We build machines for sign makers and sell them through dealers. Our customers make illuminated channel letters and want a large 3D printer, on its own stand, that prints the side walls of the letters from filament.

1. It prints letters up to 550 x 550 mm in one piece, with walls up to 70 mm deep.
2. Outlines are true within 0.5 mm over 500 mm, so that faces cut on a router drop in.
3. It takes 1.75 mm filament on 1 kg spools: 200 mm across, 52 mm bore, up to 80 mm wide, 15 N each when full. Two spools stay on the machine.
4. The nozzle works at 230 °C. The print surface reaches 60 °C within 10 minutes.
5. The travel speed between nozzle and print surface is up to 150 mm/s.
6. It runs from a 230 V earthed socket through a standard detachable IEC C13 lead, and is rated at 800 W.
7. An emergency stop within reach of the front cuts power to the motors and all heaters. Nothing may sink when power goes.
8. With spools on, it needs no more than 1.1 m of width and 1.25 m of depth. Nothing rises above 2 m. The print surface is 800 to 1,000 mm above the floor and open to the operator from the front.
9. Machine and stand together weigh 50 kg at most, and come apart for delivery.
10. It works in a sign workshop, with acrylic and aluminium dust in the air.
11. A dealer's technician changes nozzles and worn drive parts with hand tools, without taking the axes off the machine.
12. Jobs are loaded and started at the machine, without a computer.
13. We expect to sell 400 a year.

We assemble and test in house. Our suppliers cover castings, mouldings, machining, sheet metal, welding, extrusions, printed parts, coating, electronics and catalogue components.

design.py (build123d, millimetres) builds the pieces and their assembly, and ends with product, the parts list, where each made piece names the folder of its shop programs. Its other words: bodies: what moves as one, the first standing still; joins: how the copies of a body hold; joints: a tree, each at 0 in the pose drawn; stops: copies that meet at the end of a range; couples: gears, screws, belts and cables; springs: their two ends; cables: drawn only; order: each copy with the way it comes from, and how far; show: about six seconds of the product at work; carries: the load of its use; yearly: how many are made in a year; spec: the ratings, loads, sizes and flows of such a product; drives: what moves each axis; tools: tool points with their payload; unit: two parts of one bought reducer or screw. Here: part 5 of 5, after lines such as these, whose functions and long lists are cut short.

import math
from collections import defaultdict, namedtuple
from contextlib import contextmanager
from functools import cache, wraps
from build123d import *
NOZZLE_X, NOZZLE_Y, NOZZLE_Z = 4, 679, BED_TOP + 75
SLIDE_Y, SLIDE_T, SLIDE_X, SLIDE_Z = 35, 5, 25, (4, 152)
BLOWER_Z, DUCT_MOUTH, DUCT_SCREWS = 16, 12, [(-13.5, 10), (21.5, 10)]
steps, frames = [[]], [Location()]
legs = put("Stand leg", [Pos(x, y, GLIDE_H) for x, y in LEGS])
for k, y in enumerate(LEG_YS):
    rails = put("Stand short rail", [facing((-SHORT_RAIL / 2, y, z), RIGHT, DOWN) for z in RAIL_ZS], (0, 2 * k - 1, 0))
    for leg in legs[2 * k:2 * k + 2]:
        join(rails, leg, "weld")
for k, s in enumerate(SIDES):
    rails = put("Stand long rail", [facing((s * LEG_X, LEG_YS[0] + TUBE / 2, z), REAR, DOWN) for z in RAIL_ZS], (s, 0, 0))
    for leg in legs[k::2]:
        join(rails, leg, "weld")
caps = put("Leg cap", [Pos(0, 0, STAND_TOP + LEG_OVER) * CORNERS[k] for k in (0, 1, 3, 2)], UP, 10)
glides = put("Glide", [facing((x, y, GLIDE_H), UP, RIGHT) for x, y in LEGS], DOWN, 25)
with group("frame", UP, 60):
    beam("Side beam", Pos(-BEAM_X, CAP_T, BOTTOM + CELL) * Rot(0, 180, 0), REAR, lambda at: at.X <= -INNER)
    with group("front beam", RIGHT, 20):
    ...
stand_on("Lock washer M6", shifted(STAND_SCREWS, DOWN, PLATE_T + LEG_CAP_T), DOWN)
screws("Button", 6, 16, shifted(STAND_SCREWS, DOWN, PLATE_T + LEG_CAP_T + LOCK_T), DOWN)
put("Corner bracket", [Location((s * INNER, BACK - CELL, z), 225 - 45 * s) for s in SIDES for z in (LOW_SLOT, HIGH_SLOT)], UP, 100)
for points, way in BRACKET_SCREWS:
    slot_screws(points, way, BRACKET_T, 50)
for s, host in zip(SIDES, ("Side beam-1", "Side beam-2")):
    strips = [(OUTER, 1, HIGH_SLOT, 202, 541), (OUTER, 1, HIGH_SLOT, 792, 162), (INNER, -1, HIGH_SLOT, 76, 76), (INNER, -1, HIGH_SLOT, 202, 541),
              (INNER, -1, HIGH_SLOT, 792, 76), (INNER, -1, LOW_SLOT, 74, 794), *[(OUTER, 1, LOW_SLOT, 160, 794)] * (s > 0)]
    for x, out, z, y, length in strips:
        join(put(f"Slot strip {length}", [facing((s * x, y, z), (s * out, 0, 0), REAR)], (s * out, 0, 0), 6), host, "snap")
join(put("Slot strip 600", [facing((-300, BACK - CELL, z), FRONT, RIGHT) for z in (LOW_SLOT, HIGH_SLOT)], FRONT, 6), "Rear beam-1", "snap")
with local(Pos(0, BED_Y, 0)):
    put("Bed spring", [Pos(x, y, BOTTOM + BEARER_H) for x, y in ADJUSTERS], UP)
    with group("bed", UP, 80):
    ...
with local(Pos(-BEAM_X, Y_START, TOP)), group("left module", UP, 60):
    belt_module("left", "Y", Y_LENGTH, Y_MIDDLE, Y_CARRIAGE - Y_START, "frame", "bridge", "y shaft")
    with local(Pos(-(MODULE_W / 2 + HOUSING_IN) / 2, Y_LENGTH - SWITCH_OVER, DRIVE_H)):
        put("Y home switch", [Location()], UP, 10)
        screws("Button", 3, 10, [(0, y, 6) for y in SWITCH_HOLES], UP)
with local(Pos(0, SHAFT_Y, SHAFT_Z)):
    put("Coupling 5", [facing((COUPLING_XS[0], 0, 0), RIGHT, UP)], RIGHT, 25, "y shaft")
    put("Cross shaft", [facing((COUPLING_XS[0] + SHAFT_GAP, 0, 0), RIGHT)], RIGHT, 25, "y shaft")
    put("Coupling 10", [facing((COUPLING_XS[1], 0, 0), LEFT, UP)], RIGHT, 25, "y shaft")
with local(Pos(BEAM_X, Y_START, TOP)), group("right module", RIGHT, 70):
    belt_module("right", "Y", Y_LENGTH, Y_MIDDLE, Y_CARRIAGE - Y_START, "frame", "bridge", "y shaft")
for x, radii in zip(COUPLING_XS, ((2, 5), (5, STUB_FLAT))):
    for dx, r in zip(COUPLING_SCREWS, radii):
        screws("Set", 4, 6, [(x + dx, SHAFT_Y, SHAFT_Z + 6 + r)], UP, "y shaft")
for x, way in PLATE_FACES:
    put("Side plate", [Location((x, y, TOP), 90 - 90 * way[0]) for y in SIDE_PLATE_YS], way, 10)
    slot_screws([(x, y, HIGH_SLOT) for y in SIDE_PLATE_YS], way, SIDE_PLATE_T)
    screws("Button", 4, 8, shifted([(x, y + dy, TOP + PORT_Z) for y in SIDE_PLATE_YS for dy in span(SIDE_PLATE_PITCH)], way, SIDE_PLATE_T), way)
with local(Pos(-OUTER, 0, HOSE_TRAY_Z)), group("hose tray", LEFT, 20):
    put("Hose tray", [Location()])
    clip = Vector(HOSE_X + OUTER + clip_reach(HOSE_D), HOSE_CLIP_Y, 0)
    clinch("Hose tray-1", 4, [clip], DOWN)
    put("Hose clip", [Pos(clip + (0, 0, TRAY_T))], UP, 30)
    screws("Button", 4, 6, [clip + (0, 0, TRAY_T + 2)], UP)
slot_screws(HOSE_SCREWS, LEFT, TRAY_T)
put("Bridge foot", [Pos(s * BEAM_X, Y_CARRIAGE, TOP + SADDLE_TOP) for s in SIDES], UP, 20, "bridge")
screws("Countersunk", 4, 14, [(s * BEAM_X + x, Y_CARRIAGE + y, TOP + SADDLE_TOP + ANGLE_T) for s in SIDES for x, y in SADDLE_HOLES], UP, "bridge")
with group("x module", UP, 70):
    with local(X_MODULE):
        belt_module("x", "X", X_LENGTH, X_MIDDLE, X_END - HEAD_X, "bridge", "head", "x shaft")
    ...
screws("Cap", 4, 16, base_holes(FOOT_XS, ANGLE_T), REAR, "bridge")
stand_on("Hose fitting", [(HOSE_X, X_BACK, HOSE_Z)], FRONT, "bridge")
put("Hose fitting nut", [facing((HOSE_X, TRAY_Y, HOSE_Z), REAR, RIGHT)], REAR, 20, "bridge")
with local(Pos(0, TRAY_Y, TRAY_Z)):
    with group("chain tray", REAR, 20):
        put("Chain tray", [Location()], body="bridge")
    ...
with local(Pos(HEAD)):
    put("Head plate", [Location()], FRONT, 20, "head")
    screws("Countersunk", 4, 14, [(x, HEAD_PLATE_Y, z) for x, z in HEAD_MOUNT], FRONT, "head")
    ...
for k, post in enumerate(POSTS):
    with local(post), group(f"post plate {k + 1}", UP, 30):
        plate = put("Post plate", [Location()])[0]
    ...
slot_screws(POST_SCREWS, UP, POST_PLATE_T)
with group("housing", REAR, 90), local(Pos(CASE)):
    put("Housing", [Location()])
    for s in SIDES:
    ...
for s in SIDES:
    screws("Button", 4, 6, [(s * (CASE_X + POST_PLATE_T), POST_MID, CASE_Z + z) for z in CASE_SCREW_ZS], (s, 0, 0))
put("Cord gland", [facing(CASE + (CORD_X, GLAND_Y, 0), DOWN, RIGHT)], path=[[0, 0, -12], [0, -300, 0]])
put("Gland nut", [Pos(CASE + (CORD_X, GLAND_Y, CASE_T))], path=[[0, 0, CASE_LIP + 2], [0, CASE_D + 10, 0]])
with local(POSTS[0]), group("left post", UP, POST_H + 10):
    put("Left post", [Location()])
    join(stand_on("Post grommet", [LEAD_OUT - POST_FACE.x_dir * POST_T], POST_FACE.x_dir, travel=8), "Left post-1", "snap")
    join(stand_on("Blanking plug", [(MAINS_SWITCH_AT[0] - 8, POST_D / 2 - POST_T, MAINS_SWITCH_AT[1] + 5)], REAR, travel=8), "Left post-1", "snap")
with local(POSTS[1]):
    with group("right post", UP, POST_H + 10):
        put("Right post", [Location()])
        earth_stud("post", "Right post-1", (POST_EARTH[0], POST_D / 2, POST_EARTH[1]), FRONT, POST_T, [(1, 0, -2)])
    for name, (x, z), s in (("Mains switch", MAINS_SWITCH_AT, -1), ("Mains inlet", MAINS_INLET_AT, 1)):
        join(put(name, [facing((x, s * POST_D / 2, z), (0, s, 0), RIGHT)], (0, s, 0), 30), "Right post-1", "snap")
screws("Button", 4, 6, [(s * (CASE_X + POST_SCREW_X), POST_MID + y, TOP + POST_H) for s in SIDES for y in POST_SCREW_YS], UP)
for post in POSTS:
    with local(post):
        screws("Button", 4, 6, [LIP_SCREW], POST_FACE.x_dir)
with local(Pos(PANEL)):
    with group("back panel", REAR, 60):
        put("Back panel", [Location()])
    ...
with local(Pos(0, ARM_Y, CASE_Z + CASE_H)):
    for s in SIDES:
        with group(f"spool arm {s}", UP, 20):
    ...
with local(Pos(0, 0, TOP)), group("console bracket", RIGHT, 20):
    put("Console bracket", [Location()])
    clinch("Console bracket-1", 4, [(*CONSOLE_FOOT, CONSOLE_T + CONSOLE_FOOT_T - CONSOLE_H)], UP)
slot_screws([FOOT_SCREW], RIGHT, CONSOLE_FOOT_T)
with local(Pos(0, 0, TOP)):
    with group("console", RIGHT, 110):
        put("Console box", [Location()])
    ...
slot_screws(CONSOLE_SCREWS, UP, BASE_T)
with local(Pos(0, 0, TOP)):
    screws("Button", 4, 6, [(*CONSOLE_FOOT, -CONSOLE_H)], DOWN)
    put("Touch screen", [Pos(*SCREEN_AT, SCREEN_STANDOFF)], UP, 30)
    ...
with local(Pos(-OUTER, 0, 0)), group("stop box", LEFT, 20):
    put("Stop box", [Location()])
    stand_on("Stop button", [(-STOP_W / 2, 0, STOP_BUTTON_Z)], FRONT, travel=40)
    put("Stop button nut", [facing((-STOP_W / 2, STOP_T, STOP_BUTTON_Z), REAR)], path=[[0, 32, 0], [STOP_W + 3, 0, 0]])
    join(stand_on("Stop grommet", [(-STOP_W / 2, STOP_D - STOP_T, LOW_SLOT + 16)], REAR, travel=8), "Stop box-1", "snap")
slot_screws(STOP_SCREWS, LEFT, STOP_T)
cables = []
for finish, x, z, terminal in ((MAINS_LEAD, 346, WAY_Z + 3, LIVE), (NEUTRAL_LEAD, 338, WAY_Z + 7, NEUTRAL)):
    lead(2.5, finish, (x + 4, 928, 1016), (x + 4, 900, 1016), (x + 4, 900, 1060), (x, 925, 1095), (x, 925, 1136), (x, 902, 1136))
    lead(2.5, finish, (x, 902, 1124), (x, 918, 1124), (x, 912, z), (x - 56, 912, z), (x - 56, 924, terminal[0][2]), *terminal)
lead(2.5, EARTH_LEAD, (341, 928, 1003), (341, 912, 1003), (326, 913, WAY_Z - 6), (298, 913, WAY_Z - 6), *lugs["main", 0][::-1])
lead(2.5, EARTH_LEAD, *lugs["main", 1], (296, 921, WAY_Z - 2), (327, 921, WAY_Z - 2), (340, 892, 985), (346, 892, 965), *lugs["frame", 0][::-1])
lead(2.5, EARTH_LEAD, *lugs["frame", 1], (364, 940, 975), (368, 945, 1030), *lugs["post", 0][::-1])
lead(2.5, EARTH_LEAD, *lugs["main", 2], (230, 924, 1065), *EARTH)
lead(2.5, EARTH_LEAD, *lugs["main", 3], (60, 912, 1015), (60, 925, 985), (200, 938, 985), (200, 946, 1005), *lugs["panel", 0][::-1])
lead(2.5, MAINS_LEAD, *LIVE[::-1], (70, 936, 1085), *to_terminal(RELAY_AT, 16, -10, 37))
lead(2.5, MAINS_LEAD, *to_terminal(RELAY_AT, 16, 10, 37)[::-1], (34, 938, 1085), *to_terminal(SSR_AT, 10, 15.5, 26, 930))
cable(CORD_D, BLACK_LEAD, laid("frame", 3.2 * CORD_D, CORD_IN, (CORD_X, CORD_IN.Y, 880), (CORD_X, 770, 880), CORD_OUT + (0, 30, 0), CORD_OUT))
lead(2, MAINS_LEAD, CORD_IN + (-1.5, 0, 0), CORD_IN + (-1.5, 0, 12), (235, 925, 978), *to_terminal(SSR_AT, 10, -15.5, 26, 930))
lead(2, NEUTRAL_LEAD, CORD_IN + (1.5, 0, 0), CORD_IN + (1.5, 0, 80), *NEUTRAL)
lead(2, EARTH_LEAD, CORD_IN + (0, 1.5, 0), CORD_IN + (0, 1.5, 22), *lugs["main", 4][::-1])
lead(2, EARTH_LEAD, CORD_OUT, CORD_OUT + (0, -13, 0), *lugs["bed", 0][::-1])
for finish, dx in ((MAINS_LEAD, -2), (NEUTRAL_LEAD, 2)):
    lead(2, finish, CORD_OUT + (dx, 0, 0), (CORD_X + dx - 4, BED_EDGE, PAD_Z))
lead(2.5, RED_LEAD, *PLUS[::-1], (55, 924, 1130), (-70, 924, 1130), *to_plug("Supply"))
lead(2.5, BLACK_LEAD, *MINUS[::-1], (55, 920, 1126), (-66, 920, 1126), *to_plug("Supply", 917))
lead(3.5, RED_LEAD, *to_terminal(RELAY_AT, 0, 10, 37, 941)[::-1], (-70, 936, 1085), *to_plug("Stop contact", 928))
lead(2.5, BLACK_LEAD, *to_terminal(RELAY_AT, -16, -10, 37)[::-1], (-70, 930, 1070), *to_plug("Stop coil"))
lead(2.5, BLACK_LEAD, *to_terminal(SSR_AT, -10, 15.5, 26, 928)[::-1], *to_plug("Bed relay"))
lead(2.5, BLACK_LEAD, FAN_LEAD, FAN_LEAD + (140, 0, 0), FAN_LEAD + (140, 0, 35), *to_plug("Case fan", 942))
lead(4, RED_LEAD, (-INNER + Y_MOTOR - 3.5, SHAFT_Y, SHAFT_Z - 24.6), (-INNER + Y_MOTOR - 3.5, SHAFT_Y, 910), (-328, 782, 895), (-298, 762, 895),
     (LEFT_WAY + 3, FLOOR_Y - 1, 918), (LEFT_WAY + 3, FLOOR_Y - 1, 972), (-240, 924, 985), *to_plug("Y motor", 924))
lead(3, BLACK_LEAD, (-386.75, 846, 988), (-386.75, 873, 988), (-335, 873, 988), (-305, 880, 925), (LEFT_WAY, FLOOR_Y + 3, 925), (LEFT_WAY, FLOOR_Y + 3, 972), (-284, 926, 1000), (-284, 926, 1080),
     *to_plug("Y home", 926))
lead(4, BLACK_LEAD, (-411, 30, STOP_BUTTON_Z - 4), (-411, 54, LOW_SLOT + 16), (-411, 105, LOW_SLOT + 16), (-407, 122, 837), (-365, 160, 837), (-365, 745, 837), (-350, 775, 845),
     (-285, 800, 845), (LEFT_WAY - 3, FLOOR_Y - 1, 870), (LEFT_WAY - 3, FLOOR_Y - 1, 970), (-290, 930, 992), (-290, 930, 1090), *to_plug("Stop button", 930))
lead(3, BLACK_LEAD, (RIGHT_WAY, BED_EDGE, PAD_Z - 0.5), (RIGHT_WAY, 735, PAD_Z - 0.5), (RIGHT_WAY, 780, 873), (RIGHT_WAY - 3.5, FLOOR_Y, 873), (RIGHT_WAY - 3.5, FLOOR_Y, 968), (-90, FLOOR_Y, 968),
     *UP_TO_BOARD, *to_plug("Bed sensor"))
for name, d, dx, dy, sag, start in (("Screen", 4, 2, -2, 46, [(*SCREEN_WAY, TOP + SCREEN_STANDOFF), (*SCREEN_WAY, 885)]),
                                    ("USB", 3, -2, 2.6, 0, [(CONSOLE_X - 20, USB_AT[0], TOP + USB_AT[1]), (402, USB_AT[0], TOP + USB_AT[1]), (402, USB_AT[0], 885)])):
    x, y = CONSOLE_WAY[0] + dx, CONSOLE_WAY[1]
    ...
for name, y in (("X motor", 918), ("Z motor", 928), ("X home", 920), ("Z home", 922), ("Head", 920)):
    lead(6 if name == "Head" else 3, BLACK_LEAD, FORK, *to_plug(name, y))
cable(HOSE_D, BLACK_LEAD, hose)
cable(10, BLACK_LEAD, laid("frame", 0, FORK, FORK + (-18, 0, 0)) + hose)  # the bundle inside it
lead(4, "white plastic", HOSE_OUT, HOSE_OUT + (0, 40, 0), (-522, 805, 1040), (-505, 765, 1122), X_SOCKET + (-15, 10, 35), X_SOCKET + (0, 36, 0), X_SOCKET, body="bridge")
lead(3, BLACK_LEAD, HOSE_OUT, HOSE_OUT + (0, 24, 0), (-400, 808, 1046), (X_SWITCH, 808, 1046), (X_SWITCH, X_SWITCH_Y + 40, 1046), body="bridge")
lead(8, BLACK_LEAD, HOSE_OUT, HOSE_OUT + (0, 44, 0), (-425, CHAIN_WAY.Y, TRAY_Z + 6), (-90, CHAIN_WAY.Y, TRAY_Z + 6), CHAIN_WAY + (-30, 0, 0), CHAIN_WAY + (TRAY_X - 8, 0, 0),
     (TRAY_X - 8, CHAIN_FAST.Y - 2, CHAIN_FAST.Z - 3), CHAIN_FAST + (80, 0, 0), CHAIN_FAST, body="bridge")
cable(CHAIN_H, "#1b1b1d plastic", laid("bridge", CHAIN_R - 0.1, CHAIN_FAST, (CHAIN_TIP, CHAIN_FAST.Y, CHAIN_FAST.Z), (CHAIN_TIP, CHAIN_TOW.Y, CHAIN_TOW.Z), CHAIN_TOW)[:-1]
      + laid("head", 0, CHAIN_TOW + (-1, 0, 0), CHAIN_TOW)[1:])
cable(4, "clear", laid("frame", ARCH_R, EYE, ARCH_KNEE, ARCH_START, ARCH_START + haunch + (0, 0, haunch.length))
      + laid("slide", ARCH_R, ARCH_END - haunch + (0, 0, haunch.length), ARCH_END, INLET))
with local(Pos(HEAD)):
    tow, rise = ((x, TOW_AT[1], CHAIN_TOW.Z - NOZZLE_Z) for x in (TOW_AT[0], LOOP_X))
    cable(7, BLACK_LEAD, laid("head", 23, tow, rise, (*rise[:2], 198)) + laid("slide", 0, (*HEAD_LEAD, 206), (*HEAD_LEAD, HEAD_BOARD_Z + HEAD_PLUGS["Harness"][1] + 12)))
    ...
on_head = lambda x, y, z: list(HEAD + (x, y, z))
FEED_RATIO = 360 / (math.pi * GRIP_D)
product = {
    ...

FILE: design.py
    # Ratings: holding torque over the pulleys' pitch radius of 15.3; in Z through the screw at 25% efficiency; running torque is 0.7 of it, and 0.8 on the slow feeder
    # At 500 mm/s2 the 5.4 kg bridge asks 13 N of Y, friction included. The feed wheels push with 34 N, against 2 N of drag and 15 N at the nozzle
    "drives": [
        {"joint": "y", "by": ["Y motor-1", "Y motor shaft-1"], "rated": 27, "peak": 39, "speed": 150},
        {"joint": "x", "by": ["X motor-1", "X motor shaft-1"], "rated": 20, "peak": 28, "speed": 150},
        {"joint": "z", "by": ["Z motor-1", "Z screw-1"], "rated": 150, "peak": 220, "speed": 10},
        {"joint": "feed", "by": ["Feed motor-1", "Feed motor shaft-1"], "rated": 0.125, "peak": 0.16, "speed": round(40 * FEED_RATIO)},
    ],
    "tools": [{"on": "Nozzle-1", "at": on_head(NOZZLE_X, 0, 0), "payload_kg": 0.2}],
    "carries": [{"on": ["Spool peg-1", "Spool peg-2"], "newtons": 30}],  # two full 1 kg spools
    "cables": cables,
    "order": steps[0],
    "show": [
        {"move": {"x": 130, "y": -70}, "seconds": 0.9},
        {"move": {"z": -74.7}, "seconds": 0.7},
        *({"move": {"x": x, "y": y, "feed": round(fed * FEED_RATIO)}, "seconds": seconds, "steady": True}
          for x, y, fed, seconds in ((130, -390, 32, 1), (470, -390, 66, 1), (470, -300, 75, 0.4), (230, -300, 99, 0.7), (230, -70, 122, 0.7), (130, -70, 132, 0.4))),
        {"move": {"z": -30}, "seconds": 0.5},
    ],
    "spec": {"grams": 40000, "volts": 230, "watts": 800, "hot": {"Heater cartridge-1": 230, "Bed heater-1": 60},
             "flows": [{"of": "air", "bar": 0, "in": on_head(NOZZLE_X, SLIDE_Y - 5, BLOWER_Z - 1), "out": on_head(NOZZLE_X, DUCT_MOUTH + 2, 5.5), "bore": 2}],
             "mates": [["Feeder body-1", "NEMA 17"], ["Top plate-1", "NEMA 17"], ["Drive housing-1", "NEMA 17"]]},
}
